**Background**

A rental firm that supplies small film crews needs a modular quadcopter camera drone. Its units are packed, carried and flown by a different crew each week. They come back with broken arms and legs, and counter staff must put them right between hires. The maker has the usual access to machining, printing, sheet-metal work, moulding, casting, composites, wire forming, circuit-board assembly and catalogue parts.

**Goals**

- Build 3,000 a year.
- Carry the firm's action camera (59 x 41 x 21 mm, 74 g, lens 22.6 mm across), steadied in tilt and roll: from straight down to 25° up, and 40° to each side.
- Carry 1 kg of other equipment in place of the camera and its support, with 120 mm of height for it above the ground.
- Hover for 15 minutes with the camera on one pack.
- Keep the landing gear out of a 120° wide picture while the camera is level or looks down. Changing between landing and filming may take 8 s.
- Set up, change packs and swap damaged arms or legs by hand, without tools. Nothing may go together the wrong way.
- Sense an obstacle 5 m ahead, show its heading at dusk, and give spoken warnings.

**Constraints**

- Packs are the firm's own: 11.1 V, 5,000 mAh, 143 x 51 x 23 mm, with an XT60 plug. Full throttle may draw 580 W.
- Ready to fly with the camera: 2.0 kg at most, within a 700 mm square with the rotors turning.
- Taken apart for its case, no piece is longer than 300 mm.
- Each side's landing gear takes 40 N sideways at the ground together with 80 N upward.
- It works outdoors in dry weather and lands on dust and damp grass.

## Design

**What the loads come to**

- I budget 1,660 g with the camera. Without camera and gimbal (274 g) but with 1 kg of payload it is 2.39 kg, or 23.4 N.
- The landing load turns one leg about its pivot, 154 mm above the ground, with 40 x 0.154 + 80 x 0.020 = 7.8 N m.

**1. Rotors sized by the pack and the case**

Four 254 mm propellers stand 240 mm from the middle. That makes a 593 mm square and leaves 85 mm between neighbouring discs. With 203 mm propellers, hover power would rise from an estimated 234 W to about 293 W, and 55.5 Wh would last 11 minutes. A 305 mm propeller doesn't fit the 300 mm limit.

Each rotor is driven directly by a 2216 motor of 920 rpm/V and gives 7.8 N, 31.2 N in all. At 13 A the motor makes 13 x 0.0104 = 0.135 N m, against 0.10 x 16 / 12 = 0.13 rated and 0.20 peak. Hovering with 1 kg asks 0.135 x 23.4 / 31.2 = 0.101 N m. A 2212 motor, rated 0.10, would have no continuous torque to spare. The longer one has a third more winding (22 g) and magnet ring (15 g), which adds 4 x 37 / 3 = 49 g.

**2. Arms that unplug**

Folding arms would pack small, but their wires would run through a hinge, and a broken arm would keep the whole aircraft at the counter. So each arm is a module with its own motor, propeller, speed controller and lamp, and is packed whole.

Its rectangular tongue, 23 mm long, slides into a shoulder of the chassis. Thrust bends this joint with 7.8 N x 139 mm = 1.08 N m. A taper would wedge after a hard landing, so the tongue has three parallel steps, with 0.15 mm of play at each side and, at the first and last step, 0.45 mm in height. Two 3.5 mm EPDM cords, squeezed by 0.7 mm, press it onto the same seats that thrust uses, so it doesn't rock at rest.

Two sprung acetal catches hook 1.8 mm behind teeth in the shoulder. A tab on the crown lets the arm in one way up only. The plug lies turned over in the clockwise arms, so the two hands can't be exchanged.

The arm tube is 16 x 14 mm phenolic laminate. Only 23 mm of it is bare, and the stress is 7.8 x 92 / 166 = 4.3 MPa. The bore is there for the motor and lamp wires.

**3. A frame that carries, and shells that can be replaced**

A load-bearing outer shell would save pieces, but a cracked one would mean stripping the aircraft. Here two PA6-GF30 chassis halves take arms and legs. Cover, nose, belly and battery door are PC-ABS.

Large mouldings shrink unlike each other. The four chassis dowels therefore sit in slots that point to the middle, and the screws have 2.8 mm clearance holes for a 2.2 mm thread.

**4. Legs out of the picture, landings out of the gearbox**

Fixed skids would stand about 48° off the lens axis, inside the 60° half-picture. Swung 90° outward, they lie about 72° off it.

A servo at the pivot would have to hold the whole 7.8 N m. Instead an N20 gear motor turns an M3 screw. Its brass nut carries cross pins that swing a slotted fork on a crank of 8 mm. Over the last 3 mm of travel the fork's slot lies along the screw, so a landing presses the pins sideways against the housing and leaves the screw unloaded.

- **Lifting:** the nut gives 18.7 N at the motor's rated torque. I estimate that the leg asks 10 N at most. A flanged MF62 bearing takes the screw's thrust, and the motor floats, so its gearbox sees none.
- **Holding:** with the pins 11 mm above the pivot, they carry 7.8 / 0.011 = about 710 N. I estimate nearly 100 MPa in the housing and in the fork's cheeks. These are the weak spots of the landing gear. Conditioned PA6-GF30, good for 110 MPa, would leave too little in hand, so housing, lid and fork are polyarylamide with 50% glass, good for over 200 MPa. The nut's brass pins bend with 355 N x 3.6 mm / 6.3 mm³ = 203 MPa, so they are turned from hard-drawn bar.
- **Strut:** bending where it leaves its sleeve is 6.5 N m / 166 mm³ = 39 MPa. At the cross pin's holes inside the sleeve it is up to 6.8 N m / 124 mm³ = 55 MPa, with a peak at their edges that phenolic laminate may not bear. The strut is therefore glass-epoxy tube.

**5. A camera held by motors alone**

Half a degree of backlash in a geared servo would be 8 pixels of a 1,920-pixel, 120° picture. Two 2208 gimbal motors therefore drive roll and pitch directly, each with one extra 684 bearing.

The pitch motor hangs opposite the camera, and the roll arm's eye lies 1.3 mm toward the camera, where the two balance. Reaching 150°/s in 0.1 s takes about 0.00015 kg m² x 26 rad/s² = 0.004 N m in roll, against 0.03 rated. Cast lugs stop both axes before their leads tighten.

Four rubber balls between two plates keep rotor vibration from the camera. The gimbal slides onto a rail clip under the belly and is held by one thumb screw; other payloads use the same clip. With that screw forgotten, 1 kg could slide off in flight, so the clip also has a sprung finger, which hooks 1 mm in front of a rib on the gimbal's head. A pull of 10 N bends it outward by only about 0.2 mm; a fingertip frees it. Every other payload's head needs the same rib.

**6. Power, wires and signals**

- The XT60 socket, good for 60 A in short bursts, lies in the tail's right flank, outside the battery door. It is plugged last and pulled first. Hovering with 1 kg draws about 577 x (23.4 / 31.2)^1.5 / 11.1 = 34 A, above the 30 A that such plugs usually bear continuously. Flights with the full payload must be kept short enough for its heat, or the firm asked for a larger plug on its packs.
- The power board, which needs heavy copper, spreads the current to 15 A arm plugs, each carrying 13 A, and to 20 A speed controllers.
- Leg motors are fed through spring contacts, so a leg pulls straight out.
- Phase and lamp wires run through the arm tube. Gimbal leads have slack at each axis.
- The nose holds two ultrasonic transducers and a cyan light bar. White lamps stand in the pods, a red one on the tail, and a loudspeaker lies in the brow.

**Making**

- **Housings, leg fittings and propellers:** 3,000 aircraft a year pay for injection moulds. Walls are drafted, and edges where a mould's halves shut lean by 3°. The pivot holes are moulded small and reamed in a jig.
- **Hanger, roll arm and cradle:** aluminium A380, die-cast. Hanger and roll arm are then milled at the motor faces and bearing seats; the cradle is drilled, reamed and tapped. All three are painted.
- **Tubes:** sawn; arm tubes and struts are also drilled in a jig.
- **Collets, drivers and propeller nuts:** turned in 6061-T6. Clockwise rotors have left-hand threads, so that drag tightens them. Each collet is bonded to its motor's shaft, and each nut to its propeller.
- **Propellers:** the 0.5 mm trailing edge is hard to fill, and each one is balanced by hand.

**Assembly and service**

1. Build the arms, with their propellers.
2. Bond the rubber cords into both chassis halves. Lay power board, sockets and radio in the lower chassis, then screw on the upper half.
3. Add flight board and cover.
4. Join nose and payload clip to the belly, plug in its lead, and screw it on.
5. Build the leg modules and the gimbal.
6. In the field, snap in the arms, and screw on legs and gimbal by their knobs, and plug in the gimbal's lead. Slide in the pack and snap on the door, then plug in.

With the door off, the pack stands 19.5 mm out of the belly for the hand.

**Check against the brief**

- **Mass, 2.0 kg:** met on the 1,660 g budget. Adding up the pieces gives up to about 1.85 kg, still to be weighed.
- **Payload, 1 kg:** lifted, with thrust 30.5 / 23.4 = 1.30 times the weight at the 580 W limit, or about 1.21 at the heavier estimate. That is thin for wind, and a part-used pack gives less. At the heavier estimate a hover takes 0.135 x 25.3 / 31.2 = 0.109 N m. The motors' 0.13 is scaled from the 2212's rating, so their heating is to be tested. The flight board must land while enough thrust is left for wind; that limit, to be worked out, may bar the full 1 kg.
- **Hover, 15 minutes:** missed. 55.5 Wh / 234 W = 14.2 minutes to an empty pack, and keeping a fifth in reserve leaves 11.4. At the heavier estimate even a full pack lasts only about 12 minutes. Even 300 mm propellers would stretch the 11.4 minutes only to 11.4 x 300 / 254 = 13.5. Would the firm take 10 to 11, or a larger pack?
- **Power, 580 W:** met, because the flight board holds the throttle there. Unchecked, the rotors would take 577 W and the whole aircraft, with gimbal and electronics and the legs at rest, 599 W, 3% too much. Held back, the rotors get 577 - 19 = 558 W and give 31.2 x (558 / 577)^(2/3) = 30.5 N. The same holds for a payload that draws as much as the gimbal.
- **Volume and pack:** met. Moulds and dies suit 3,000 a year, and the battery bay is 149 x 53.6 x 26 mm.
- **Square, 700 mm:** met, 593 mm.
- **Longest piece, 300 mm:** met, 295 mm. That is an arm with its propeller turned along it, from the plug's tip, 72 mm from the middle, to the blade's: 240 + 127 - 72.
- **Payload height, 120 mm:** met, 135 mm below the clip, and 122 mm below a head as deep as the gimbal's. The second holds only if the foam bumpers sink less than 2 mm under the load, which must be measured.
- **Camera travel:** met, 90° down, 30° up and 45° each way. The camera fits: its 22.6 mm lens passes a 22.8 mm clamp ring. On the ground a roll beyond about 35° can touch the floor, so the gimbal's controller must prevent that until take-off. How steady the picture is remains to be tested.
- **Landing gear out of the picture:** met with the aircraft upright, 72° off the axis against 60°. A forward lean beyond about 20° under a level camera brings the front bumpers in, so the flight board must limit it for wide shots. The front rotor discs, however, begin, in side view, about 34° above the horizon and can show at the top of a wide picture: the gimbal must move forward, or the firm be asked whether it will crop. The raised skids also lie in the rotors' wash; the thrust lost must be measured and taken off the 30.5 N.
- **Change in 8 s:** met, 19 mm / 3.8 mm/s = 5 s, and a little more for the slowed end.
- **Landing load:** to be tested on conditioned mouldings. Housing and fork pass by estimate at about half their strength, and the leg module pries on its chassis window with about 10 N m. A leg that gives way tips turning rotors into the ground, which is worth the dearer polyarylamide and glass-epoxy tube. The test must also show that a crash still breaks the leg, which the counter can swap, before the chassis.
- **No tools:** met. The propellers' nuts need a 2 mm pin, so propellers stay on their arms in the case. A broken one is swapped with its arm, by hand, and renewed later on the bench. The camera's clamp has two screws with fluted knobs, since cap screws would need a hex key.
- **No wrong assembly:** met. The arms are keyed. Either leg fits either side, and its screw reaches the nut only from below. A wrong propeller can flip the aircraft, and either hand's bore would pass over any stud, but the nut bonded to it doesn't start on a thread of the other hand. The gimbal's plug lacks one corner, which its socket fills, so it can't go in turned over.
- **Sensing at 5 m, lights and speech:** to be tested.
- **Dust and damp grass:** to be tested. The vents are open, so this is no aircraft for rain.

The model that follows still leaves four things open: the 15-minute hover, which waits for the firm's answer, the landing limit for the full payload, the battery plug's heat and the wide picture. All must be settled, and the tests passed, before I release it.

design.py (build123d, millimetres) builds the pieces and their assembly, and ends with product, the parts list, where each made piece names the folder of its shop programs. Its other words: bodies: what moves as one, the first standing still; joins: how the copies of a body hold; joints: a tree, each at 0 in the pose drawn; stops: copies that meet at the end of a range; couples: gears, screws, belts and cables; followers: pushed along until they touch; springs: their two ends; cables: drawn only; order: each copy with the way it comes from, and how far; show: about six seconds of the product at work; carries: the load of its use; yearly: how many are made in a year; spec: the ratings, loads, sizes and flows of such a product; drives: what moves each axis; tools: tool points with their payload; balances: it walks, flies, swims or balances. Part 1 of 5:

FILE: design.py
"""Modular camera quadcopter: body, four plug-in rotor arms, two retracting legs and a two-axis camera gimbal.

The nose points to -y and the aircraft's left side to +x. Body pieces have their origin between the rotors, level with the arms' axes.
"""
import functools
import math

from build123d import *


# ---- general
ARM_Z = 186.5  # arms' axes above the floor
REACH = 240  # middle to motor
ARMS = {"front left": -45, "rear left": 45, "rear right": 135, "front right": 225}
CLOCKWISE = ("rear left", "front right")  # two propellers of each hand, so that their torques cancel
WALL, RIB, DRAFT = 1.8, 1.5, 1
SHUT_OFF = 3  # lean of the edges on which a mould's halves shut
CORNER, THIN_CORNER, RIB_ROOT = 1, 0.8, 0.5  # radii inside the mouldings: between walls, between thin ones, and at the foot of ribs and bosses
SLOPE = math.tan(math.radians(DRAFT))
PILOT, CLEAR, HEAD_ROOM, BOSS = 1.8, 2.5, 4.8, 5  # holes and boss of a 2.2 tapping screw
WIDE_CLEAR = 2.8  # its coarse clearance hole, where the screws of two mouldings stand over 100 apart
INSERT_HOLE = 4  # for an M3 heat-set insert
DOWEL, DOWEL_PLAY, DOWEL_HIGH, DOWEL_POST = 2, 0.14, 2.2, 4  # moulded pegs that locate one half of a housing on the other
SHOULDER_SLIP, BELLY_SLIP = 0.4, 1  # pegs that stand far apart lie in slots, this much longer than wide
TUBE_D, TUBE_BORE = 16, 14
TUBE_SEAT = TUBE_D + 0.1  # room for epoxy

# ---- body
HALF_WIDTH, NOSE_Y, NOSE_SAG, NOSE_CORNER = 44, -98, 18, 12
NOSE_SEAM, COVER_BACK, COVER_SEAM = -69, 62, 5.5
DECK, KEEL, BELLY_Z, BELLY_HALF, ROOF = 11.5, -8.5, -34, 31, 38.5
COVER_SHOULDER = (37, ROOF - 4.5)  # half width and height where the flanks end
CREASE_Y, BROW_ANGLE, CREASE_RADIUS = -25, 18.2, 40  # the roof falls toward the nose from here
SHELL = 2
DISC_Y, DISC_FLOOR_D, DISC_DEPTH, DISC_HOLE = -55.5, 39.4, 3.5, 22
BAR_TOP, BAR_TOP_HALF, BAR_FOOT_HALF, BAR_BACK = 10.4, 40.5, 35, -80.8
FACE_Y, SONAR_X, SONAR_Z, SONAR_D, COLLAR_D, COLLAR_Y = -76, 11.5, -16, 16, 21.6, -84
SONARS, FACE_BEVEL = [(-SONAR_X, SONAR_Z), (SONAR_X, SONAR_Z)], (4, 1.3)
VENT_PITCH, VENT_WIDTH, VENT_ANGLE, VENTS = 3.7, 1.2, 48, 6
FLUTES, FLUTE_Z, FLUTE_LONG, FLUTE_WIDE, FLUTE_DEEP = (-25, 25), 25, 18, 3.6, 0.5  # shallow scallops in the cover's flanks
CHASSIS_FRONT, TAIL_STEP, TAIL_WAIST, TAIL_Y, TAIL_HALF = -60, 90, (29, 100), 132, 9
BELLY_BACK, DOOR_Y, DOOR_SEAM, DOOR_HALF, DOOR_TAPER, DOOR_END, DOOR_LUG = 58, 66, 0.3, 29.5, 96, (25, 102), (8, 4)
LATCH_X, LATCH_THICK, LATCH_HIGH, LATCH_ROOT, LATCH_TRAVEL = 35, 2.2, 7, 86, 1.6  # a side-release latch on each side of the door: 5 N to free it, 1% strain at its stop
KEEPER_Y, BARB = 58.6, 0.8  # the barb's square face lies in line with its arm, so that a pull cannot bend it free
ANTENNA_Y, ANTENNA_TOP = 123, 274.5
SHOULDER_SCREWS, SHOULDER_DOWEL = [(84, -13.2), (84, 13.2), (66, 19.5)], (76.8, 15)  # along and across the front left arm
SCREW_SEAT, WELL_D = 1.6, 7.2  # floor under a sunken head, and the boss round it
BELLY_SCREWS, BELLY_DOWELS = [(x, y) for x in (-38, 38) for y in (-53, 53)], [(37.5, -36), (-37.5, 34)]
COVER_SCREWS, COVER_POST = [(x, y) for x in (-29, 29) for y in (-46, 46)], 20
NOSE_SCREWS, NOSE_BOARD_Y, BOARD = [(-30.5, -6.5), (30.5, -6.5)], -64.4, 1.6
POWER_SIZE, POWER_Z, POWER_SCREWS = (54, 76), 0, [(x, y) for x in (-22.5, 22.5) for y in (-13, 13)]
FLIGHT_SIZE, FLIGHT_POST, FLIGHT_SCREWS, GROMMET_LIP = (56, 56), 14.5, [(x, y) for x in (-22.5, 22.5) for y in (-22.5, 22.5)], 1.5  # 45 mm flight controller pattern
BATTERY_SIZE, BATTERY_Y, TAIL_LAMP_Y = (51, 143, 23), 14, 72
XT60_LONG, XT60_HALF, XT60_GRIP, XT60_CUPS, XT60_PIN = 16, (8, 4.1), 8, 5, 3.6  # XT60: the socket's housing, the plug's body, the sleeved solder cups of both, half the pins' pitch
XT60_EARS, XT60_ALONG = (2, 3.8, 11), 17  # its ears: from and to behind the mouth, half span; it lies flat between the chassis halves, this far along the tail's right flank
BAY_HALF, BAY_ROOF, BAY_RAIL = 26.8, -6, -20  # 26 high: the pack may swell by a tenth
FOAM, FOAM_FITTED, FOAM_HIGH, FRONT_FOAM, REAR_FOAM, REAR_FOAM_X = 4, 3, 18, 44, 14, 17.5  # pads that clamp the pack between its ends
BAY_FRONT, BAY_BACK = (BATTERY_Y + way * (BATTERY_SIZE[1] / 2 + FOAM_FITTED) for way in (-1, 1))
LINK_WINDOW, FLOOR_SOCKET, BELLY_SOCKET, SOCKET_HALF = (0, 40), (-33.5, -22), (-31.4, -22), (2.2, 4.5)  # the link's way, and the gimbal lead's two sockets
RECEIVER_Y, RADIO_AT = -10, (-18, 68)  # the compass lies 50 from the battery's leads

# ---- arms; x runs outward, from the coupling face for the root and from the motor's axis for the pod
COUPLING = 101  # root and shoulder meet here, which sets the tongue's depth
ROOT_HALF, ROOT_SIDE, CROWN, ROOT_LENGTH, END_BEVEL = 17.5, 7.2, 11, 47, 0.8
ROOT_SCREWS = [(35, 11.7), (35, -11.7)]
ROOT_DOWELS, ROOT_SEAM, SHOULDER_SEAM, CROWN_TAB = [(3, -11.5), (3, 11.5)], 30, -12, (2.8, 2)
TONGUE_LENGTH, TONGUE_HALF, TONGUE_HIGH, TONGUE_SCREW = 23, 9.45, 6.15, -5.5
LANDS = [(0.7 - TONGUE_LENGTH, -18.5, -0.3), (-16.5, -8.5, 0), (-6.5, 1, 0.4)]  # the tongue's three parallel steps, which cannot wedge: from, to, larger a side by
SIDE_PLAY, BACK_PLAY = 0.15, 0.45  # thrust lays the tip on the shoulder's floor and the root against its roof; the play lies across from these seats
CORD_D, CORD_LENGTH, CORD_SQUEEZE, CORD_POCKET, CORD_X = 3.5, 7.6, 0.7, 4.1, {1: -20.7, -1: -3.7}  # there a rubber cord, 70 Shore A, presses the tongue onto each seat with 17 N
CATCH_X, CATCH_Y, CATCH_HIGH, CATCH_TAIL, CATCH_SWING, SPRING_X = 8, 13.5, 5, 19, 10, 21  # 1.8 of hook, lifted 2.6
TOOTH, RAMP_ANGLE, HOOK_TIP, HOOK_PLAY = (-6.5, 14.9), 24, 13.1, 0.4  # the square hook drops right in with shoulder, root and catch each 0.1 off, and a pull closes it
PLUG_GAP, PLUG_NOSE, PLUG_BODY, PLUG_TAIL, PLUG_HALF = 0.2, 6, 7.8, 2.5, (7.55, 2.6)  # XT30 (2+2); the gap lies between the plug's shoulder and the socket's mouth
PLUG_FRONT, PLUG_GRIP, SOCKET_FRONT = -TONGUE_LENGTH - 0.2, (4, 2, 5.5, 0.5), 6.6  # the shoulder; the grip recess: behind the shoulder, long, half wide, deep; the socket's mouth from its ears
TUBE_START, TUBE_LENGTH, PEG_IN, PEG_D = 22, 88, 5, 3
POD_HALF, POD_BACK, POD_TIP, POD_FOOT, POD_RIM, WELL_X = 17.6, -69, 25, -11, 15, -19
POD_SCREWS, POD_DOWELS, POD_SEAT = [(x, y) for x in (-56, -33) for y in (-11.7, 11.7)], [(-44.5, -12), (-44.5, 12)], 3.5
LAMP_WIDTH, LAMP_LOW, LAMP_HIGH, LAMP_ROUND = 5.4, -8.4, 12.4, 1.9
LAMP_BOARD_X, LAMP_BOARD, LENS_HALF, LAMP_CAP = 15, (22, 23, 1), 9.2, 1.1
MOTOR_Z, MOTOR_D, MOTOR_HIGH, MOTOR_SHAFT, SHAFT_TOP = -1, 28.4, 32.8, 3.17, 50
MOTOR_HOLES = [(9.5 * math.cos(math.radians(a)), 9.5 * math.sin(math.radians(a))) for a in (45, 225)] + [(8 * math.cos(math.radians(a)), 8 * math.sin(math.radians(a))) for a in (135, 315)]  # 16 x 19 motor pattern
PROP_Z, PROP_RADIUS, HUB_D, HUB_HIGH, PROP_BORE = 51, 127, 13, 6.6, 5.1  # 10 x 4.5 inch
BLADE = [(4, 4, -4, 8, 2.8), (14, 5.5, -5.5, 12, 2.7), (30, 9, -8.5, 16, 2.6), (55, 13, -12.5, 16.5, 2.5), (80, 15, -14, 13, 2.3), (100, 13.5, -12.5, 10.3, 1.9), (116, 9.5, -8, 8.9, 1.55), (PROP_RADIUS, 5.5, -1, 8.1, 1.2)]  # radius, leading and trailing edge, angle, thickness
COLLET_Z, COLLET_D, COLLET_CONE, COLLET_LENGTH, COLLET_THREAD, COLLET_DEEP, SLIT_WIDTH, SLIT_DEEP = 39.6, 7.4, 7.4, 22, 9, 11.4, 0.6, 11
COLLET_BORE, STUD, STUD_PITCH, TOMMY_D, NUT_FLAT = 3.15, 5, 0.8, 2, 2
DRIVER_HIGH, DRIVER_D, FLANGE_D, DRIVER_FLANGE = 7.6, 9.2, 12, 1.9
NUT_HIGH, NUT_D, NUT_FLANGE, NUT_TIP, NUT_THREAD, NUT_DRILL, NUT_CROSS = 20.3, 11, 3.1, 2.5, 8.8, 10.5, 15.6

# ---- legs; origin on the pivot, drawn for the +x side
LEG_X, LEG_Y, LEG_Z, LEG_LEAN, LEG_SWING = 61, 2, 154, 13.5, 90
LEG_OFFSET, SLEEVE_TOP, SLEEVE_END, SLEEVE_D, LEG_LENGTH = 5.3, 14.5, 28.5, 19.6, 139.6  # across and along the strut, from the pivot
SKID_SWEEP, SKID_LENGTH, BUMPER_D, BUMPER_BORE, BUMPER_LENGTH = 5.5, 89, 34, 15, 23
COVE_FOOT, COVE_TOP, COVE_RADIUS = 15, (-8.6, -6.5), 8.8  # the sleeve's inboard side sweeps up into its fork
CRANK, DWELL = 8, 3  # pivot to lead screw; the nut's last travel, which locks the lowered leg
STROKE = 2 * CRANK + DWELL + 0.15  # with the fork's play
KNOB_X, KNOB_SEAT, KNOB_NECK = 36, -23.5, (12, 11)
KNOBS = [(-KNOB_X, LEG_Y), (KNOB_X, LEG_Y)]
BOX_IN, BOX_OUT, BOX_FOOT, BOX_TOP, BOX_HALF, STEM_HALF, STEM_IN = -16.7, 4, 13.5, 45, 7.6, 5.8, -14.4
STEM_FOOT = -15
PIVOT_BOSS, HAUNCH = 10.4, (4, 9)  # between these heights the guide slot's inboard rail widens into the box
BOX_SCREW, STEM_SCREW, STEM_SEAT, BOX_DOWELS = (0.8, 27), (-0.3, -7.6), 3.9, [(0.6, 18.5), (0.6, 39.5)]
BOX_WINDOW, BOX_HOLES, BOX_HOLE_D, BOX_HOLE_DEEP, BOX_SLOT = (31, 35.5, 4.8), (4, 41), 1.5, 0.8, (-9, -4.5, 35)  # the outer face's window and two holes, and a slot in each side
GEAR_MOTOR_Z, MOTOR_FLOAT, CHEEK, PIN_D = 17.3, 0.3, 3.7, 4  # the motor floats along its pocket, so that no thrust reaches its gearbox
THRUST_Z, THRUST_D, THRUST_RACE, THRUST_BORE, THRUST_WIDE, THRUST_FLANGE = -14, 6, 3.1, 2, 2.5, (7.2, 0.6)  # MF62 flanged ball bearing on the lead screw's foot
SCREW_SHOULDER, SCREW_TAIL = GEAR_MOTOR_Z - THRUST_Z - THRUST_WIDE, THRUST_WIDE + 2  # gearbox to the shoulder; the M2 tail beyond it
PIN_SEAT, PIN_RUN, PIN_CORED = PIN_D - 0.03, PIN_D + 0.05, 3.5  # the pivot pin's holes: reamed tight in the housing, free in the sleeve; as moulded
BARREL_D, BARREL_WIDE, BARREL_LENGTH, LEAD_D, LEAD = 6, 4.8, 19.2, 3, 0.5
TONGUE_TIP, CONTACT_Z, CONTACT_HALF, PAD_FLANGE, CONTACT_PIN, CONTACT_LENGTH = -31, 3.7, (4.5, 2.1), 0.8, 1.5, 4  # spring contacts on the power board meet pads at the tongue's tip
STUB, SPIGOT = 9, 12
STRUT_PIN, STRUT_PIN_IN = 3, 6  # a spring pin across each end of the strut sets the skids fore and aft

# ---- gimbal; origin where roll and pitch axes cross
GIMBAL = (0, -11, 49)
CAMERA_X, CAMERA_SIZE, LENS_X, LENS_Z, LENS_D = -25.8, (59, 21, 41), -10.3, 8, 22.6
ROLL_FACE, PITCH_FACE, HUB_LENGTH, GIMBAL_MOTOR_D, GIMBAL_MOTOR_HIGH = 48, 25, 10, 29, 21
PLATE_Y, PLATE_Z, PLATE_THICK, PLATE_GAP, LOBE_RISE = -5, 107, 3, 12.5, 2.5
DAMPERS, DAMPER_NECK = [(x, y) for x in (-42, 42) for y in (-26, 26)], 7
HANGER_SCREWS, HEAD_SCREWS = (-10.5, 6), (-19, 19)  # along the plates, from their middle
HUB_D_GIMBAL, DISC_D_GIMBAL, GIMBAL_SCREW, GIMBAL_SHAFT, BEARING_D, BEARING_DEEP, STOCK = 16, 33, 11, 4, 9, 8.8, 0.5
BEARING_SEAT, HUB_BORE, MOTOR_HOLE, LUG_THREAD, LUG_DRILL = BEARING_D - 0.01, 6.5, 2.7, 7, 8.5
ARM_HUB, CRADLE_SET, LUG_Z, SENSOR_AT = (31, 37), 11, 24, (-12, 4)
CLIP_SCREWS, CLIP_BOSS, CLIP_DEEP, CLIP_HALF, CLIP_FRONT, DRUM_Y, DRUM_D = [(0, -22), (0, -11), (-5.5, 10), (5.5, 10)], 6, 17, 11, -34.8, 10, 29
DRUM_COLLAR = (1.2, 7)  # a ring round the drum's foot: how proud, how high
CLIP_RIB = (-10.6, -9, 17)  # a rib on each payload's head, which the clip's sprung finger hooks: from and to along the clip, and its reach from the middle
CROSS_SCREW, CROSS_HOLE, HEAD_HALF = (-30.5, -9.5), 3.6, 15.4
BALANCE = 1.3  # the roll arm's eye lies this far toward the camera, where camera and pitch motor balance
ROLL_STOP, PITCH_STOP, PITCH_HEEL = 10.4, 4, -62  # lugs stop the roll at 47 each way and the pitch at 93 down and 32 up, before the leads tighten

BASE = (Align.CENTER, Align.CENTER, Align.MIN)
HANG = (Align.CENTER, Align.CENTER, Align.MAX)


def tan(angle):
    return math.tan(math.radians(angle))


def polar(radius, angle):
    return radius * math.cos(math.radians(angle)), radius * math.sin(math.radians(angle))


def outline(points, radius=0, mirrored=False):
    """A closed polygon; mirrored: the points are its right half."""
    points = list(points) + [(-x, y) for x, y in reversed(points) if mirrored and x]
    if sum(a[0] * b[1] - a[1] * b[0] for a, b in zip(points, points[1:] + points[:1])) < 0:
        points.reverse()
    with BuildSketch() as sketch:
        Polygon(*points, align=None)
        if radius:
            fillet(sketch.vertices(), radius)
    return sketch.sketch


def disc(d):
    with BuildSketch() as sketch:
        Circle(d / 2)
    return sketch.sketch


def stack(sections, mode=Mode.ADD):
    """Straight flanks from each placed section to the next."""
    loft([section.face() for section in sections], ruled=True, mode=mode)


def drafted(sketch, start, end, draft=DRAFT, mode=Mode.ADD, plane=Plane.XY):
    """The sketch at height start, narrowing by the draft toward end; a negative draft widens it."""
    way = plane.z_dir * math.copysign(1, end - start)
    extrude((plane.offset(start) * sketch).faces(), abs(end - start), dir=way, taper=draft, mode=mode)


def block(x0, x1, y0, y1, start, end, draft=DRAFT, mode=Mode.ADD, plane=Plane.XY):
    """A rectangular rib or pocket, of that size at start."""
    less = abs(end - start) * tan(draft)
    wide, long = abs(x1 - x0), abs(y1 - y0)
    upright = plane.location * Pos((x0 + x1) / 2, (y0 + y1) / 2, start) * Rot(math.copysign(90, end - start), 0, 0)
    with Locations(upright):
        Wedge(wide, abs(end - start), long, less, less, wide - less, long - less, align=(Align.CENTER, Align.MIN, Align.CENTER), mode=mode)


def posts(places, d, start, end, draft=DRAFT, mode=Mode.ADD, plane=Plane.XY):
    """Round bosses or holes, d across at start."""
    radii = (d / 2, d / 2 - abs(end - start) * tan(draft))[:: 1 if end > start else -1]
    with Locations(*[plane.location * Pos(x, y, min(start, end)) for x, y in places]):
        if draft:
            Cone(*radii, abs(end - start), align=BASE, mode=mode)
        else:
            Cylinder(d / 2, abs(end - start), align=BASE, mode=mode)


def turned(profile, mode=Mode.ADD, plane=Plane.XZ):
    """The (radius, height) profile revolved about the plane's y axis."""
    revolve((plane * outline(profile)).faces(), Axis(plane.origin, plane.y_dir), mode=mode)


def sharp_edges(shape, longer=0):
    """The shape's outside corners. Those of a room are the inside corners of the moulding round it."""
    sides = {}
    for face in shape.faces():
        for edge in face.edges():
            sides.setdefault(edge, []).append(face.normal_at(edge @ 0.5))
    return ShapeList(edge for edge, (a, *b) in sides.items() if b and edge.length > longer and a.get_angle(b[0]) > 30 and a.cross(b[0]).dot(edge % 0.5) > 0)


def dowels(places, pegs, way, plane=Plane.XY):
    """On the parting face of a half that lies toward way: its pegs with their lead-in, or the holes for the other half's."""
    if pegs:
        posts(places, DOWEL, 0, -way * (DOWEL_HIGH - 0.6), plane=plane)
        posts(places, DOWEL - 0.06, -way * (DOWEL_HIGH - 0.6), -way * DOWEL_HIGH, 30, plane=plane)
    else:
        posts(places, DOWEL + DOWEL_PLAY, 0, way * (DOWEL_HIGH + 0.4), mode=Mode.SUBTRACT, plane=plane)


def dowel_slot(place, toward, slip, way, plane=Plane.XY):
    """Holds a peg sideways only, so that two mouldings may shrink unlike each other toward a point."""
    with BuildSketch() as slot:
        with Locations(place):
            SlotCenterToCenter(slip, DOWEL + DOWEL_PLAY, rotation=math.degrees(math.atan2(place[1] - toward[1], place[0] - toward[0])))
    drafted(slot.sketch, 0, way * (DOWEL_HIGH + 0.4), mode=Mode.SUBTRACT, plane=plane)


ALONG_X = Plane.YZ  # sketches in (y, z), heights in x
ALONG_Y = Plane(origin=(0, 0, 0), x_dir=(0, 0, 1), z_dir=(0, 1, 0))  # sketches in (z, x), heights in y
FRONT = Plane.XZ  # sketches in (x, z), heights in -y


# ---------------------------------------------------------------- outer forms
def nose_plan(half, nose, sag, corner, back, draft=0):
    """A bowed nose with rounded corners, running straight back to y = back."""
    front = half - (back - nose - sag) * tan(draft)
    with BuildSketch() as plan:
        with BuildLine():
            ThreePointArc((-front, nose + sag), (0, nose), (front, nose + sag))
            Polyline((front, nose + sag), (half, back), (-half, back), (-front, nose + sag))
        make_face()
        fillet(plan.vertices().group_by(Axis.Y)[0], corner)
    return plan.sketch


def sloping(half, nose, sag, corner, height, angle):
    """The same plan on a plane that falls from the roof's crease toward the nose."""
    return Pos(0, CREASE_Y, height) * Rot(angle, 0, 0) * nose_plan(half, (nose - CREASE_Y) / math.cos(math.radians(angle)), sag, corner, 0)


@functools.cache
def cover_form(wall=0.0):
    foot = COVER_SEAM - bool(wall)
    rings = [  # half width, nose, sag, corner, height at the crease, fall, back
        (HALF_WIDTH - wall, NOSE_Y + wall, NOSE_SAG - wall / 3, NOSE_CORNER - wall, foot, 0, COVER_BACK - wall),
        (HALF_WIDTH - 0.15 - wall, NOSE_Y + 0.15 + wall, NOSE_SAG - wall / 3, NOSE_CORNER - wall, DECK + 0.3 - 0.6 * wall, 0, COVER_BACK - 0.3 - wall),
        (COVER_SHOULDER[0] - 0.9 * wall, NOSE_Y + 1.8 + 0.9 * wall, 15 - wall / 3, 19 - wall, COVER_SHOULDER[1] - 0.6 * wall, 16.6, COVER_BACK - 4 - 0.9 * wall),
        (32 - 0.4 * wall, NOSE_Y + 5 + 0.4 * wall, 13, 19 - wall / 2, ROOF - wall, BROW_ANGLE, COVER_BACK - 9 - 0.4 * wall),
    ]
    with BuildPart() as form:
        stack([Pos(0, 0, z) * outline([(half, CREASE_Y), (half, back)], mirrored=True) for half, _, _, _, z, _, back in rings])
        if wall:
            fillet([edge for edge in sharp_edges(form.part) if edge.center().Y > CREASE_Y + 1 and edge.center().Z > foot + 1], CORNER)
        stack([sloping(*ring[:6]) for ring in rings])
        if not wall:
            reach = CREASE_RADIUS * tan(BROW_ANGLE / 2)
            with BuildSketch(ALONG_X):  # blends the roof into the brow
                with BuildLine():
                    blend = RadiusArc(Vector(CREASE_Y, ROOF + 0.01) - Vector(polar(reach, BROW_ANGLE)), (CREASE_Y + reach, ROOF + 0.01), CREASE_RADIUS)
                    Polyline(blend @ 1, (CREASE_Y, ROOF + 5), blend @ 0)
                make_face()
            extrude(amount=HALF_WIDTH, both=True, mode=Mode.SUBTRACT)
    return form.part


BROW = Plane(origin=(0, DISC_Y, ROOF + (DISC_Y - CREASE_Y) * tan(BROW_ANGLE)), x_dir=(1, 0, 0), z_dir=(0, *polar(1, 90 + BROW_ANGLE)))  # the sloping roof, at the speaker
CHINE, BILGE = KEEL - 1, BELLY_Z + 2.5  # where the belly's slanted sides begin and end


@functools.cache
def nose_form(wall=0.0):
    rings = [  # half width, nose, sag, corner, height, draft of floor and rim
        (BELLY_HALF - 2 - 0.4 * wall, -77.5 + 0.4 * wall, 3.5, 4, BELLY_Z + wall, -0.7),
        (BELLY_HALF + 1.3 - 0.9 * wall, -80 + 0.9 * wall, 4.5, 5, BILGE + 0.6 * wall, -0.7),
        (HALF_WIDTH - wall, NOSE_Y + 6 + wall, 13.5, 9 - wall, CHINE + wall / 4, 0),
        (HALF_WIDTH - wall, NOSE_Y + wall, NOSE_SAG - wall / 3, NOSE_CORNER - wall, -1.5 + wall / 4, 0),
        (HALF_WIDTH - wall, NOSE_Y + wall, NOSE_SAG - wall / 3, NOSE_CORNER - wall, COVER_SEAM + wall, SHUT_OFF if wall else 0.6),
    ]
    with BuildPart() as form:
        stack([Pos(0, NOSE_SEAM, z) * Rot(tilt, 0, 0) * nose_plan(half, nose - NOSE_SEAM, sag, corner, bool(wall), SHUT_OFF if wall else DRAFT) for half, nose, sag, corner, z, tilt in rings])
    return form.part


def face_plan(more=0.0, wider=0.0):
    """The sunken face round the transducers, seen from the front."""
    side = HALF_WIDTH - 3.5 + more + wider
    return outline([(BELLY_HALF - 1.5 + more / 2 + wider, BILGE - more), (side, CHINE - more / 4), (side, -3.5 + more)], 3 + more, True)


def sunken_face():
    """Its sides are bevelled."""
    stack([FRONT.offset(ahead - FACE_Y) * face_plan(ahead * tan(2), wider) for ahead, wider in ((0, 0), FACE_BEVEL, (FACE_Y - NOSE_Y + 2, FACE_BEVEL[1]))], Mode.SUBTRACT)


def door_rings(wall):
    """Half width and height of the battery's tunnel."""
    return [(DOOR_HALF - 2.2 - 0.2 * wall, BELLY_Z + wall), (DOOR_HALF - 0.5 - wall, BILGE + 0.6 * wall), (DOOR_HALF - 0.05 - wall, CHINE + wall / 4), (DOOR_HALF - wall, KEEL + bool(wall))]


@functools.cache
def belly_form(wall=0.0):
    halves = [BELLY_HALF - 2 - 0.4 * wall, BELLY_HALF + 1.3 - 0.9 * wall, HALF_WIDTH - 0.05 - wall, HALF_WIDTH - wall]
    sections = []
    for half, (rear, z) in zip(halves, door_rings(wall)):
        less, lean = (KEEL - z) * SLOPE, (KEEL - z) * tan(SHUT_OFF)  # the seam to the door leans back toward the floor
        front = NOSE_SEAM - 1.5 + lean if wall else NOSE_SEAM + less
        sections.append(Pos(0, 0, z) * outline([(half, front), (half, BELLY_BACK - 0.6 * wall - less), (rear, DOOR_Y - 1 - 0.6 * wall - less), (rear, DOOR_Y + bool(wall) + lean)], mirrored=True))
    with BuildPart() as form:
        stack(sections)
    return form.part


@functools.cache
def door_form(wall=0.0):
    sections = []
    for half, z in door_rings(wall)[: 1 if wall else 2] + [(DOOR_HALF - wall, BAY_ROOF + bool(wall))]:
        less = (BAY_ROOF - z) * SLOPE
        sections.append(Pos(0, 0, z) * outline([(half, DOOR_Y + DOOR_SEAM - bool(wall) + (KEEL - z) * tan(SHUT_OFF)), (half, DOOR_TAPER - wall / 3), (half + DOOR_END[0] - DOOR_HALF + 0.4 * wall, DOOR_END[1] - wall - less)], mirrored=True))
    with BuildPart() as form:
        stack(sections)
    return form.part


def arm_section(x, left, right, crown, up=1, wall=0.0, lean=0):
    """Half of an arm's section: upright sides, a chamfer that is round inside, and flanks that sweep up into the crown. left, right: half width and side height."""
    foot, top = -bool(wall), crown - wall
    with BuildSketch() as section:
        with BuildLine():
            for way, (half, side) in ((-1, left), (1, right)):
                half, side, edge = half - wall, side - wall, CORNER if wall == WALL else 1.2 - 0.4 * wall
                corner = (way * (half - side * SLOPE - edge), up * side)
                upright = Line((way * half, up * foot), (way * (half - side * SLOPE), up * (side - edge)))
                if wall == WALL:
                    TangentArc(upright @ 1, corner, tangent=upright % 1)
                else:
                    Line(upright @ 1, corner)
                Bezier(corner, (way * (9.5 - wall / 2), up * side), (way * (8 - wall / 2), up * top), (way * 1.5, up * top))
            Line((-1.5, up * top), (1.5, up * top))
            Line((wall - left[0], up * foot), (right[0] - wall, up * foot))
        make_face()
    return Pos(x, 0, 0) * Rot(0, up * lean, 0) * (ALONG_X * section.sketch)


@functools.cache
def hairline(x, up):
    """A fine vee groove across half an arm."""
    side = (ROOT_HALF, ROOT_SIDE)
    with BuildPart() as groove:
        block(x - 0.5, x + 0.5, -ROOT_HALF - 1, ROOT_HALF + 1, 0, up * (CROWN + 1), 0)
        stack([arm_section(x + dx, side, side, CROWN, up, deep) for dx, deep in ((-0.6, -0.3), (0, 0.3), (0.6, -0.3))], Mode.SUBTRACT)
    return groove.part


def tongue_section(x, more, up, foot=0, lean=0, play=(0, 0)):
    """Half of the tongue's section, larger by more, and by the play at its sides and at its back."""
    half, high = TONGUE_HALF + more + play[0], TONGUE_HIGH + more + play[1]
    return Pos(x, 0, 0) * Rot(0, up * lean, 0) * (ALONG_X * outline([(half + foot * SLOPE, -up * foot), (half - high * SLOPE, up * high)], mirrored=True))


def cord_floor(up):
    """Height of the floor of a cord's pocket: over the tongue's tip in the upper half, under its root in the lower."""
    return up * (TONGUE_HIGH + LANDS[0 if up > 0 else -1][2] + CORD_D - CORD_SQUEEZE)


def chassis_plan(inset, bevel=0):
    half = [(35 - inset / 2, CHASSIS_FRONT + inset), (HALF_WIDTH - inset, CHASSIS_FRONT + 9 + inset / 2), (HALF_WIDTH - inset, COVER_BACK + 1), (HALF_WIDTH - inset - bevel, -NOSE_SEAM - 1 - inset / 4),
            (TAIL_WAIST[0] - inset - bevel, TAIL_WAIST[1] - inset / 4), (TAIL_HALF - inset / 2 - bevel / 2, TAIL_Y - inset - bevel / 2)]
    return outline(half, mirrored=True)


def shoulder_rows(up):
    """Distance from the middle, half width and height of the outer and of the inner side, crown."""
    side = (ROOT_HALF, ROOT_SIDE)
    if up > 0:
        return [(46, (ROOT_HALF, 8), (25, CROWN - 0.3), CROWN), (66, (ROOT_HALF, 8), (24.5, 10), CROWN), (88, side, side, CROWN), (COUPLING, side, side, CROWN)]
    return [(46, (ROOT_HALF, 7.8), (25, 7.8), 8.2), (66, (ROOT_HALF, 7.8), (24.5, 7.8), 8.2), (88, side, side, CROWN), (COUPLING, side, side, CROWN)]


def four_shoulders(shape):
    """A shape drawn on the front left arm's axis, and its three mirror images."""
    front = shape.rotate(Axis.Z, ARMS["front left"])
    left = [front, front.mirror(Plane.XZ)]
    return left + [copy.mirror(Plane.YZ) for copy in left]


@functools.cache
def shoulder_form(up, wall=0.0):
    """Both its ends are open, and lean for the mould's halves to shut on."""
    with BuildPart() as form:
        stack([arm_section(x - wall * (x == COUPLING), left, right, crown, up, wall, lean) for (x, left, right, crown), lean in zip(shoulder_rows(up), (SHUT_OFF, 0, 0, -SHUT_OFF))])
    return form.part


def floor_step(wall):
    """The lower half's floor steps up over the battery, and under the tail."""
    half, step = BAY_HALF + 0.4 + wall, TAIL_STEP - wall
    with BuildPart() as raised:
        drafted(outline([(half, CHASSIS_FRONT - 5), (half, step), (HALF_WIDTH, step), (HALF_WIDTH, TAIL_Y + 5)], mirrored=True), BAY_ROOF + wall, KEEL - 1, -3)
        if not wall:
            fillet(raised.edges().group_by(Axis.Z)[-1].sort_by(SortBy.LENGTH)[-2:], CORNER)
    return raised.part


@functools.cache
def chassis_form(up, wall=0.0):
    """The outside with its shoulders, or the room between them."""
    foot = -up * bool(wall)
    rings = [(foot, wall, 0), (7 - 0.4 * wall, wall + 0.15, 0), (DECK - wall, wall + 0.25, 4.5 - 0.6 * wall)] if up > 0 else [(foot, wall, 0), (KEEL + wall, wall + 0.17, 0)]
    with BuildPart() as form:
        stack([Pos(0, 0, z) * chassis_plan(inset, bevel) for z, inset, bevel in rings])
        if not wall:
            add(four_shoulders(shoulder_form(up)))
        if up < 0:
            add(floor_step(wall), mode=Mode.SUBTRACT)
        if wall:
            fillet([edge for edge in (form.edges() if up > 0 else sharp_edges(form.part)) if up * edge.center().Z > 0], CORNER)
    return form.part


def tube_end(x, way, inset):
    """Plan of a housing's end round the tube: a flat 19 wide between two round cheeks."""
    half = ROOT_HALF + 3 - inset
    with BuildSketch() as plan:
        with BuildLine():
            tip, cheek = x - way * inset, x - way * 21
            Line((tip, inset / 3 - 9.3), (tip, 9.3 - inset / 3))
            for side in (-1, 1):
                ThreePointArc((tip, side * (9.3 - inset / 3)), (x - way * (8 + inset / 2), side * (16.2 - 0.85 * inset)), (cheek, side * (half - 1)))
            Polyline((cheek, 1 - half), (x - way * 120, 1 - half), (x - way * 120, half - 1), (cheek, half - 1))
        make_face()
    return plan.sketch


def brim(edges, x):
    """The edges where the crown meets the end that lies at x."""
    return [edge for edge in edges if abs((edge @ 0.5).X - x) < 11 and min(abs((edge @ 0).Z), abs((edge @ 1).Z)) > 5 and abs((edge @ 0).Y - (edge @ 1).Y) > 0.3]


@functools.cache
def root_form(up, wall=0.0):
    side = (ROOT_HALF, ROOT_SIDE)
    with BuildPart() as form:
        stack([arm_section(wall, side, side, CROWN, up, wall, DRAFT), arm_section(ROOT_LENGTH + 1, side, side, CROWN, up, wall)])
        stack([Pos(0, 0, up * z) * tube_end(ROOT_LENGTH, 1, wall + inset) for z, inset in ((-2, -2 * SLOPE), (CROWN + 1, 12 * SLOPE))], Mode.INTERSECT)
        if not wall:
            chamfer(brim(form.edges(), ROOT_LENGTH), END_BEVEL)
    return form.part


def pod_plan(inset):
    half = POD_HALF - inset
    with BuildSketch() as plan:
        with BuildLine():
            Line((POD_BACK + inset, inset / 3 - 9.3), (POD_BACK + inset, 9.3 - inset / 3))
            for side in (-1, 1):
                cheek = Line((POD_BACK + 15, side * half), (4, side * half))
                TangentArc(cheek @ 0, (POD_BACK + inset, side * (9.3 - inset / 3)), tangent=(-1, 0))
            EllipticalCenterArc((4, 0), POD_TIP - 4 - inset, half, start_angle=-90, arc_size=180)
        make_face()
    return plan.sketch


@functools.cache
def pod_form():
    with BuildPart() as form:
        stack([Pos(0, 0, z) * pod_plan(edge - z * SLOPE * 0.6) for z, edge in ((POD_FOOT, 1), (POD_FOOT + 1, 0), (POD_RIM - 1, 0), (POD_RIM, 1))])
    return form.part


@functools.cache
def pod_cover_form(wall=0.0):
    side = (POD_HALF + 0.01, ROOT_SIDE)
    ramp = [(WELL_X - 15.5 + wall / 2, -bool(wall)), (WELL_X - 15.5 + wall / 2, ROOT_SIDE - 1.5 - wall), (WELL_X - 3 + wall / 3, POD_RIM - wall)]
    ramp += [(WELL_X - RIB - 0.2, POD_RIM - wall), (WELL_X - RIB, -1)] if wall else [(WELL_X + POD_RIM * tan(SHUT_OFF), POD_RIM), (WELL_X, 0)]  # its end leans with the step in the pod
    with BuildPart() as rise:
        extrude((FRONT * outline(ramp)).faces(), POD_HALF + 1, both=True)
        block(POD_BACK, 0, wall - POD_HALF, POD_HALF - wall, -bool(wall), POD_RIM + 1, 0.6, Mode.INTERSECT)
    with BuildPart() as form:
        stack([arm_section(x, side, side, CROWN, 1, wall) for x in (POD_BACK - 1, WELL_X - 5)])
        stack([Pos(0, 0, z) * tube_end(POD_BACK, -1, wall + inset) for z, inset in ((-2, -2 * SLOPE), (CROWN + 1, 12 * SLOPE))], Mode.INTERSECT)
        if not wall:
            chamfer(brim(form.edges(), POD_BACK), END_BEVEL)
        add(rise.part)
    return form.part


# ---------------------------------------------------------------- body
def screw_wells(places, seat, mouth, draft=DRAFT, mode=Mode.SUBTRACT, clear=CLEAR):
    """Counterbores from the head's seat out to mouth, with their clearance holes."""
    way = math.copysign(1, mouth - seat)
    posts(places, HEAD_ROOM, seat, mouth, -draft, mode)
    posts(places, clear, seat + way, seat - 4 * way, 0, mode)


def bar_seat(mode):
    """The light bar's outline, drawn forward."""
    plan = outline([(BAR_FOOT_HALF, 0), (BAR_TOP_HALF, COVER_SEAM + 1.5), (BAR_TOP_HALF, BAR_TOP)], 1.5, True)
    drafted(plan, -BAR_BACK, 100, -0.6, mode, FRONT)


@functools.cache
def cover_notches():
    with BuildPart() as notches:
        block(-70, 70, NOSE_SEAM - 0.6, COVER_BACK + 25, 0, DECK, SHUT_OFF)  # the rim stands on the deck
        block(-BAR_TOP_HALF - 0.65, BAR_TOP_HALF + 0.65, NOSE_Y - 5, -77, 0, BAR_TOP + 0.25, SHUT_OFF)  # over the light bar
    return notches.part


def speaker_recess(mode):
    with BuildPart() as recess:
        posts([(0, 0)], DISC_FLOOR_D, -DISC_DEPTH, 1, -38)
        fillet(recess.faces().sort_by(Axis.Z)[0].edges(), CORNER)
    add(BROW * recess.part, mode=mode)
    posts([(0, 0)], DISC_HOLE, -DISC_DEPTH - SHELL, -DISC_DEPTH + 0.1, -21, mode, BROW)


@functools.cache
def cover_flutes():
    """Each is the side of a spindle that lies along the flank."""
    half, top = COVER_SHOULDER
    lean = math.degrees(math.atan2(HALF_WIDTH - 0.15 - half, top - DECK - 0.3))
    radius, end = FLUTE_WIDE**2 / (8 * FLUTE_DEEP) + FLUTE_DEEP / 2, FLUTE_LONG / 2 + 1
    with BuildPart() as spindle:
        with BuildSketch(Plane.XZ):
            with BuildLine():
                tip = radius - FLUTE_DEEP * (2 * end / FLUTE_LONG) ** 2
                ThreePointArc((tip, -end), (radius, 0), (tip, end))
                Polyline((tip, end), (0, end), (0, -end), (tip, -end))
            make_face()
        revolve(axis=Axis.Z)
    with BuildPart() as flutes:
        with Locations(*[Rot(0, 0, turn) * Pos(half + (top - FLUTE_Z) * tan(lean), y, FLUTE_Z) * Rot(0, -lean, 0) * Pos(radius - FLUTE_DEEP, 0, 0) for turn in (0, 180) for y in FLUTES]):
            add(spindle.part)
    return flutes.part


def make_top_cover():
    with BuildPart() as room:
        add(cover_form(SHELL))
        posts([(0, 0)], DISC_FLOOR_D + 2, -DISC_DEPTH - SHELL, 1, -38, Mode.SUBTRACT, BROW)  # round the speaker's recess
        fillet(room.edges(Select.LAST).sort_by(SortBy.LENGTH)[-1], CORNER)
        posts(COVER_SCREWS, BOSS - 0.4, COVER_POST, ROOF, -0.6, Mode.SUBTRACT)
    with BuildPart() as cover:
        add(cover_form())
        add(room.part, mode=Mode.SUBTRACT)
        add([cover_notches(), cover_flutes()], mode=Mode.SUBTRACT)
        speaker_recess(Mode.SUBTRACT)
        for x, y in COVER_SCREWS:
            posts([(x, y)], PILOT, COVER_POST, COVER_POST + (8 if y < 0 else 12), 0.5, Mode.SUBTRACT)
    return cover.part


@functools.cache
def vent_plan():
    """Slanted slots in a triangle each side of the transducers."""
    with BuildSketch() as vents:
        with Locations(*[(24.4, -26.5 + k * VENT_PITCH) for k in range(VENTS + 2)]):
            Rectangle(40, VENT_WIDTH, rotation=-VENT_ANGLE)
        add(outline([(24.4, -28.5), (26.6, -28.5), (36.2, -14), (33.5, -10.8), (24.4, -10.8)]), mode=Mode.INTERSECT)
        for face in vents.faces():
            if face.area < 1.5:
                add(face, mode=Mode.SUBTRACT)
        mirror(about=Plane.YZ)
    return vents.sketch


def make_nose():
    with BuildPart() as room:
        add(nose_form(SHELL))
        drafted(face_plan(SHELL + 0.4), -FACE_Y - SHELL, 100, -2, Mode.SUBTRACT, FRONT)
    with BuildPart() as nose:
        add(nose_form())
        add(room.part, mode=Mode.SUBTRACT)
        sunken_face()
        bar_seat(Mode.SUBTRACT)
        posts(SONARS, COLLAR_D, -FACE_Y, -COLLAR_Y, 2, plane=FRONT)
        fillet([edge for edge in nose.edges().filter_by(GeomType.CIRCLE) if abs(edge.radius - COLLAR_D / 2) < 0.01], 0.6)
        posts(NOSE_SCREWS, BOSS, -FACE_Y - 1, -NOSE_BOARD_Y + BOARD, plane=FRONT)
        posts(SONARS, SONAR_D + 2, -COLLAR_Y, -FACE_Y - SHELL, -0.6, Mode.SUBTRACT, FRONT)
        posts(NOSE_SCREWS, PILOT + 0.05, -NOSE_BOARD_Y, -FACE_Y - 1.5, 0.5, Mode.SUBTRACT, FRONT)
        extrude((FRONT.offset(-FACE_Y - SHELL - 0.2) * vent_plan()).faces(), SHELL + 0.4, dir=(0, -1, 0), mode=Mode.SUBTRACT)
    return nose.part


BAR_SUNK, BAR_THICK = 0.05, 3.2


def bar_bow(inset):
    return nose_plan(HALF_WIDTH - inset, NOSE_Y + inset, NOSE_SAG - inset / 3, NOSE_CORNER - inset, NOSE_SEAM)


def make_light_bar():
    with BuildPart() as bar:
        drafted(bar_bow(BAR_SUNK) - bar_bow(BAR_THICK), -1, BAR_TOP + 1, 0)
        bar_seat(Mode.INTERSECT)
    return bar.part


def socket_window(place, start, end, more=0.05, mode=Mode.SUBTRACT):
    """Round a gimbal socket, widening toward end."""
    (x, y), (wide, long) = place, SOCKET_HALF
    block(x - wide - more, x + wide + more, y - long - more, y + long + more, start, end, -0.6, mode)


def belly_bosses():
    """Outside: under each leg screw, for the payload clip, and round the gimbal's socket."""
    posts(KNOBS, 8.6, CHINE - 3, KNOB_SEAT, 0.6)
    posts(CLIP_SCREWS, BOSS, BELLY_Z + 1, BELLY_Z - CLIP_BOSS)
    socket_window(BELLY_SOCKET, BELLY_Z, BAY_RAIL - 2, 2.6, Mode.ADD)


LATCH_NECK = LATCH_X - BARB / 2 - 0.15 - 1.8  # inner face of a latch where it passes its keeper


def knob_wells():
    """Round the leg screws' necks."""
    posts(KNOBS, KNOB_NECK[0] + 0.4, KNOB_SEAT, BELLY_Z - 1, -DRAFT, Mode.SUBTRACT)


def make_belly():
    out = Mode.SUBTRACT
    closed = lambda edge: NOSE_SEAM + 0.5 < edge.center().Y < DOOR_Y and edge.center().Z < KEEL
    with BuildPart() as room:
        add(belly_form(SHELL))
        block(-BAY_HALF - 1, BAY_HALF + 1, BAY_FRONT - SHELL, BAY_FRONT, KEEL - 1, BELLY_Z, -0.5, out)  # the bay's front wall
        for way in (-1, 1):
            rail = [(BAY_HALF, BAY_FRONT - 1), (BAY_HALF + RIB, BAY_FRONT - 1), (BAY_HALF + RIB, BELLY_BACK - 4), (BAY_HALF + 2, DOOR_Y - 1), (BAY_HALF + 0.8, DOOR_Y - 1), (BAY_HALF, BELLY_BACK - 4)]
            drafted(outline([(way * x, y) for x, y in rail]), BAY_RAIL, BELLY_Z, -0.5, out)  # guides the battery, flared at the mouth
        fillet(sharp_edges(room.part, longer=20).filter_by(closed), RIB_ROOT)
        socket_window(BELLY_SOCKET, BELLY_Z + SHELL, BAY_RAIL, 1.05, Mode.ADD)
        posts(BELLY_SCREWS, WELL_D + 1.4, KEEL, BELLY_Z, -0.6, out)
        posts(KNOBS, 8, KEEL, BELLY_Z, -0.6, out)
        posts(KNOBS, KNOB_NECK[0] + 3.8, KNOB_SEAT + SHELL, BELLY_Z, -0.6, out)
        posts(BELLY_DOWELS, DOWEL_POST - 0.6, KEEL, BELLY_Z, -0.6, out)
        for way in (-1, 1):
            for y in (BELLY_DOWELS[0][1], LEG_Y, BELLY_DOWELS[1][1]):  # ribs behind the rail
                block(way * (BAY_HALF + 1), way * 50, y - RIB / 2, y + RIB / 2, KEEL - 2, BELLY_Z, -0.6, out)
            block(way * (LATCH_X - BARB / 2 - 0.3), way * (LATCH_X + 4), KEEPER_Y, DOOR_Y, KEEL, BELLY_Z, -0.5, out)  # keeper for the door's latch
            block(way * 26, way * 36, NOSE_BOARD_Y + 0.15, NOSE_BOARD_Y + 2.1, KEEL - 1, BELLY_Z, -0.5, out)  # front bulkhead
    with BuildPart() as belly:
        add(belly_form())
        belly_bosses()
        add(room.part, mode=out)
        for x, z in NOSE_SCREWS:  # forked lugs for the nose's screws
            block(x - 4.2, x + 4.2, NOSE_BOARD_Y + 0.05, NOSE_BOARD_Y + 1.95, KEEL - 1.5, z + 3.5, 0.5)
            block(x - CLEAR / 2, x + CLEAR / 2, NOSE_BOARD_Y - 1, NOSE_BOARD_Y + 3, z - CLEAR / 2, z + 4, -DRAFT, out)
        for way in (-1, 1):  # notches for the door's lugs and latches
            block(way * BAY_HALF, way * (DOOR_HALF + 0.05), DOOR_Y - DOOR_LUG[0] - 0.5, DOOR_Y + 1, KEEL - DOOR_LUG[1] - 0.1, KEEL + 1, -DRAFT, out)
            block(way * (LATCH_NECK - LATCH_TRAVEL), way * (LATCH_X - BARB / 2), KEEPER_Y - 1, DOOR_Y + 1, KEEL - LATCH_HIGH - 0.3, KEEL + 1, -0.5, out)
        screw_wells(BELLY_SCREWS, KEEL - SCREW_SEAT, BELLY_Z - 1, 0.6, clear=WIDE_CLEAR)
        knob_wells()
        posts(KNOBS, 4.4, BELLY_Z - 1, KEEL + 1, -0.5, out)
        posts(CLIP_SCREWS, PILOT, BELLY_Z - CLIP_BOSS, BELLY_Z + 0.5, 0, out)
        socket_window(BELLY_SOCKET, BELLY_Z - 0.5, BELLY_Z + SHELL + 0.5)
        dowels(BELLY_DOWELS, True, -1, Plane.XY.offset(KEEL))
    return belly.part


DOOR_VENTS, VENT_LONG, LEAD_SLOT = (-8, -4, 0, 4, 8), 12, (6, -24)  # slots in the floor behind the pack; half width and foot of the leads' slot


@functools.cache
def door_rim():
    """The step under the chassis's floor."""
    with BuildPart() as step:
        block(-HALF_WIDTH, HALF_WIDTH, DOOR_Y - 30, TAIL_STEP + 0.3, KEEL - 0.05, BAY_ROOF + 1, -3)
    return step.part


def lead_slot(mode):
    block(-LEAD_SLOT[0], LEAD_SLOT[0], DOOR_END[1] - SHELL - 1, DOOR_END[1] + 1, LEAD_SLOT[1], BAY_ROOF + 1, -SHUT_OFF, mode)

def door_latch():
    """Plan of a latch: its root on the door's side, the arm with its thumb pad, the crank, and the barb with its lead-in."""
    inner, outer, neck = LATCH_X - LATCH_THICK / 2, LATCH_X + LATCH_THICK / 2, LATCH_X - BARB / 2 - 0.15
    pad, crank, catch = DOOR_Y + 1, DOOR_Y - 1.5, KEEPER_Y - 0.1
    return [(DOOR_HALF - 1, LATCH_ROOT + 3), (outer - 1.5, LATCH_ROOT + 3), (outer, LATCH_ROOT + 1.5), (outer, pad + 7), (outer + 0.7, pad + 6), (outer + 0.7, pad), (neck, crank - 0.5), (neck, catch),
            (LATCH_X + BARB / 2, catch), (LATCH_X + BARB / 2, catch - 0.8), (neck - 0.7, catch - 3.6), (LATCH_NECK, catch - 3.6), (LATCH_NECK, crank + 0.5), (inner, pad), (inner, LATCH_ROOT - 1), (inner - 1, LATCH_ROOT), (DOOR_HALF - 1, LATCH_ROOT)]


def make_battery_door():
    """A cap over the pack's end, which comes off only while both latches are squeezed. With it off, the pack stands 20 out of the belly."""
    out, inner, top = Mode.SUBTRACT, REAR_FOAM_X - REAR_FOAM / 2, KEEL - 0.05
    closed = lambda edge: edge.center().Y > DOOR_Y + 2 and edge.center().Z < BAY_ROOF
    with BuildPart() as room:
        add(door_form(SHELL))
        fillet(sharp_edges(room.part).filter_by(closed), CORNER)
        for way in (-1, 1):  # walls behind the foam pads, each with its buttress
            block(way * inner, way * DOOR_HALF, BAY_BACK, BAY_BACK + 1.5, KEEL - 1, BELLY_Z, -0.5, out)
            block(way * (inner + 2), way * (inner + 3.2), BAY_BACK + 1, DOOR_END[1], BAY_RAIL, BELLY_Z, -0.5, out)
        fillet(sharp_edges(room.part).filter_by(closed), RIB_ROOT)
    with BuildPart() as door:
        add(door_form())
        add([room.part, door_rim()], mode=out)
        for way in (-1, 1):
            block(way * (DOOR_HALF - SHELL + 0.1), way * (DOOR_HALF - 0.1), DOOR_Y - DOOR_LUG[0], DOOR_Y + 2, top, KEEL - DOOR_LUG[1])
            drafted(outline([(way * x, y) for x, y in door_latch()]), top, KEEL - LATCH_HIGH, 0.5)
            block(way * (DOOR_HALF - 1), way * (LATCH_X - LATCH_THICK / 2 - LATCH_TRAVEL / 2), DOOR_Y + 3, DOOR_Y + 3 + RIB, top, KEEL - LATCH_HIGH, 0.5)  # stops the latch before it is overbent
        for x in DOOR_VENTS:  # air from the nose's vents passes over the pack, down behind it, and leaves here and round the leads
            block(x - 0.9, x + 0.9, BAY_BACK - 1.5, BAY_BACK - 1.5 + VENT_LONG, BELLY_Z - 0.5, BELLY_Z + SHELL + 0.5, -DRAFT, out)
        lead_slot(out)
    return door.part


def on_shoulders(places):
    """Places along and across the front left arm, on all four shoulders."""
    c = math.sqrt(0.5)
    return [(sx * c * (r + t), sy * c * (t - r)) for sx in (1, -1) for sy in (1, -1) for r, t in places]


SOCKET_EARS = COUPLING + PLUG_FRONT - PLUG_GAP - SOCKET_FRONT  # where the arm socket's ears lie between two ribs
WINDOW_SCREWS = [(x, LEG_Y + y) for x in (-36, 36) for y in (-12.4, 12.4)]  # tie the halves together beside each leg
CHASSIS_SCREWS = on_shoulders(SHOULDER_SCREWS) + WINDOW_SCREWS
CONTACT_BACK = LEG_X + TONGUE_TIP - PAD_FLANGE - CONTACT_PIN - CONTACT_LENGTH
LEG_WINDOW = (KEEL + 3, DECK - 3.6)  # floor and deck are thicker here, where a leg pries on them
CONTACT_TAIL, CONTACT_PITCH = CONTACT_BACK + 1.3, 4  # where the spring contacts are soldered
LEG_TONGUE = (LEG_WINDOW[0], LEG_WINDOW[1] - 0.2)  # foot and top of a leg module's tongue
FLANK_ANGLE = math.degrees(math.atan2(TAIL_WAIST[0] - TAIL_HALF, TAIL_Y - TAIL_WAIST[1]))
XT60_SEAT = Pos(-TAIL_WAIST[0], TAIL_WAIST[1]) * Rot(0, 0, -FLANK_ANGLE) * Pos(0, XT60_ALONG)  # the battery socket's mouth; x runs into the tail


@functools.cache
def shoulder_notches(up):
    """Ways for the arm's tongue, its socket and wires, and its two catches."""
    (tooth_x, tooth_y), cord = TOOTH, COUPLING + CORD_X[up]
    backs = (BACK_PLAY, BACK_PLAY - 0.1, 0) if up > 0 else (0, BACK_PLAY, BACK_PLAY)
    rows = [(x, more, back) for k, ((start, end, more), back) in enumerate(zip(LANDS, backs)) for x in (start - (0.5 if k else 2), end - 0.5)]  # each step lies deeper than the tongue's
    ramp = [(1, tooth_y + tooth_x * tan(RAMP_ANGLE)), (tooth_x + 1, tooth_y), (-10.6, tooth_y), (-10.6, 19), (1, 19)]  # lifts the hook as the arm is pushed home
    with BuildPart() as notches:
        stack([tongue_section(COUPLING + x, more, up, 1, play=(SIDE_PLAY, back)) for x, more, back in rows])
        block(cord - CORD_POCKET / 2, cord + CORD_POCKET / 2, -CORD_LENGTH / 2 - 0.3, CORD_LENGTH / 2 + 0.3, cord_floor(up), up * 4, -0.6)
        block(SOCKET_EARS - 20, SOCKET_EARS + 4, -PLUG_HALF[0] - 0.25, PLUG_HALF[0] + 0.25, -up, up * (PLUG_HALF[1] + 0.2))  # the socket floats, and finds the plug
        for way in (-1, 1):
            drafted(outline([(COUPLING + x, way * y) for x, y in ramp]), 0, up * (CATCH_HIGH + 0.25), 0.6)
        if up > 0:
            block(COUPLING - CROWN_TAB[0] - 0.25, COUPLING + 1, -CROWN_TAB[1] - 0.25, CROWN_TAB[1] + 0.25, 1, CROWN + 1, 0.6)
    return notches.part


@functools.cache
def chassis_mouths(up):
    """The windows for the catches, the leg modules and the battery socket flare where they leave the wall."""
    with BuildPart() as catches:
        for way in (-1, 1):
            block(COUPLING - 10.9, COUPLING, way * (TOOTH[1] + 0.2), way * (ROOT_HALF + 1), 0, up * (CATCH_HIGH + 0.25), SHUT_OFF)
    with BuildPart() as legs:
        for way in (-1, 1):
            block(way * (HALF_WIDTH - 1.2), way * (HALF_WIDTH + 1), LEG_Y - BOX_HALF - 0.7, LEG_Y + BOX_HALF + 0.7, 0, LEG_WINDOW[up > 0], SHUT_OFF)
    with BuildPart() as socket:
        block(-1.5, 0.8, -XT60_HALF[0] - 0.4, XT60_HALF[0] + 0.4, 0, up * (XT60_HALF[1] + 0.1), SHUT_OFF)
    return [*four_shoulders(catches.part), legs.part, XT60_SEAT * socket.part]


def belly_dowel_holes():
    """A round hole places the belly, and a slot that points to it keeps the belly from turning."""
    fixed, far = BELLY_DOWELS
    dowels([fixed], False, 1, Plane.XY.offset(KEEL))
    dowel_slot(far, fixed, BELLY_SLIP, 1, Plane.XY.offset(KEEL))


def shoulder_seams(up):
    return four_shoulders(hairline(COUPLING + SHOULDER_SEAM, up))
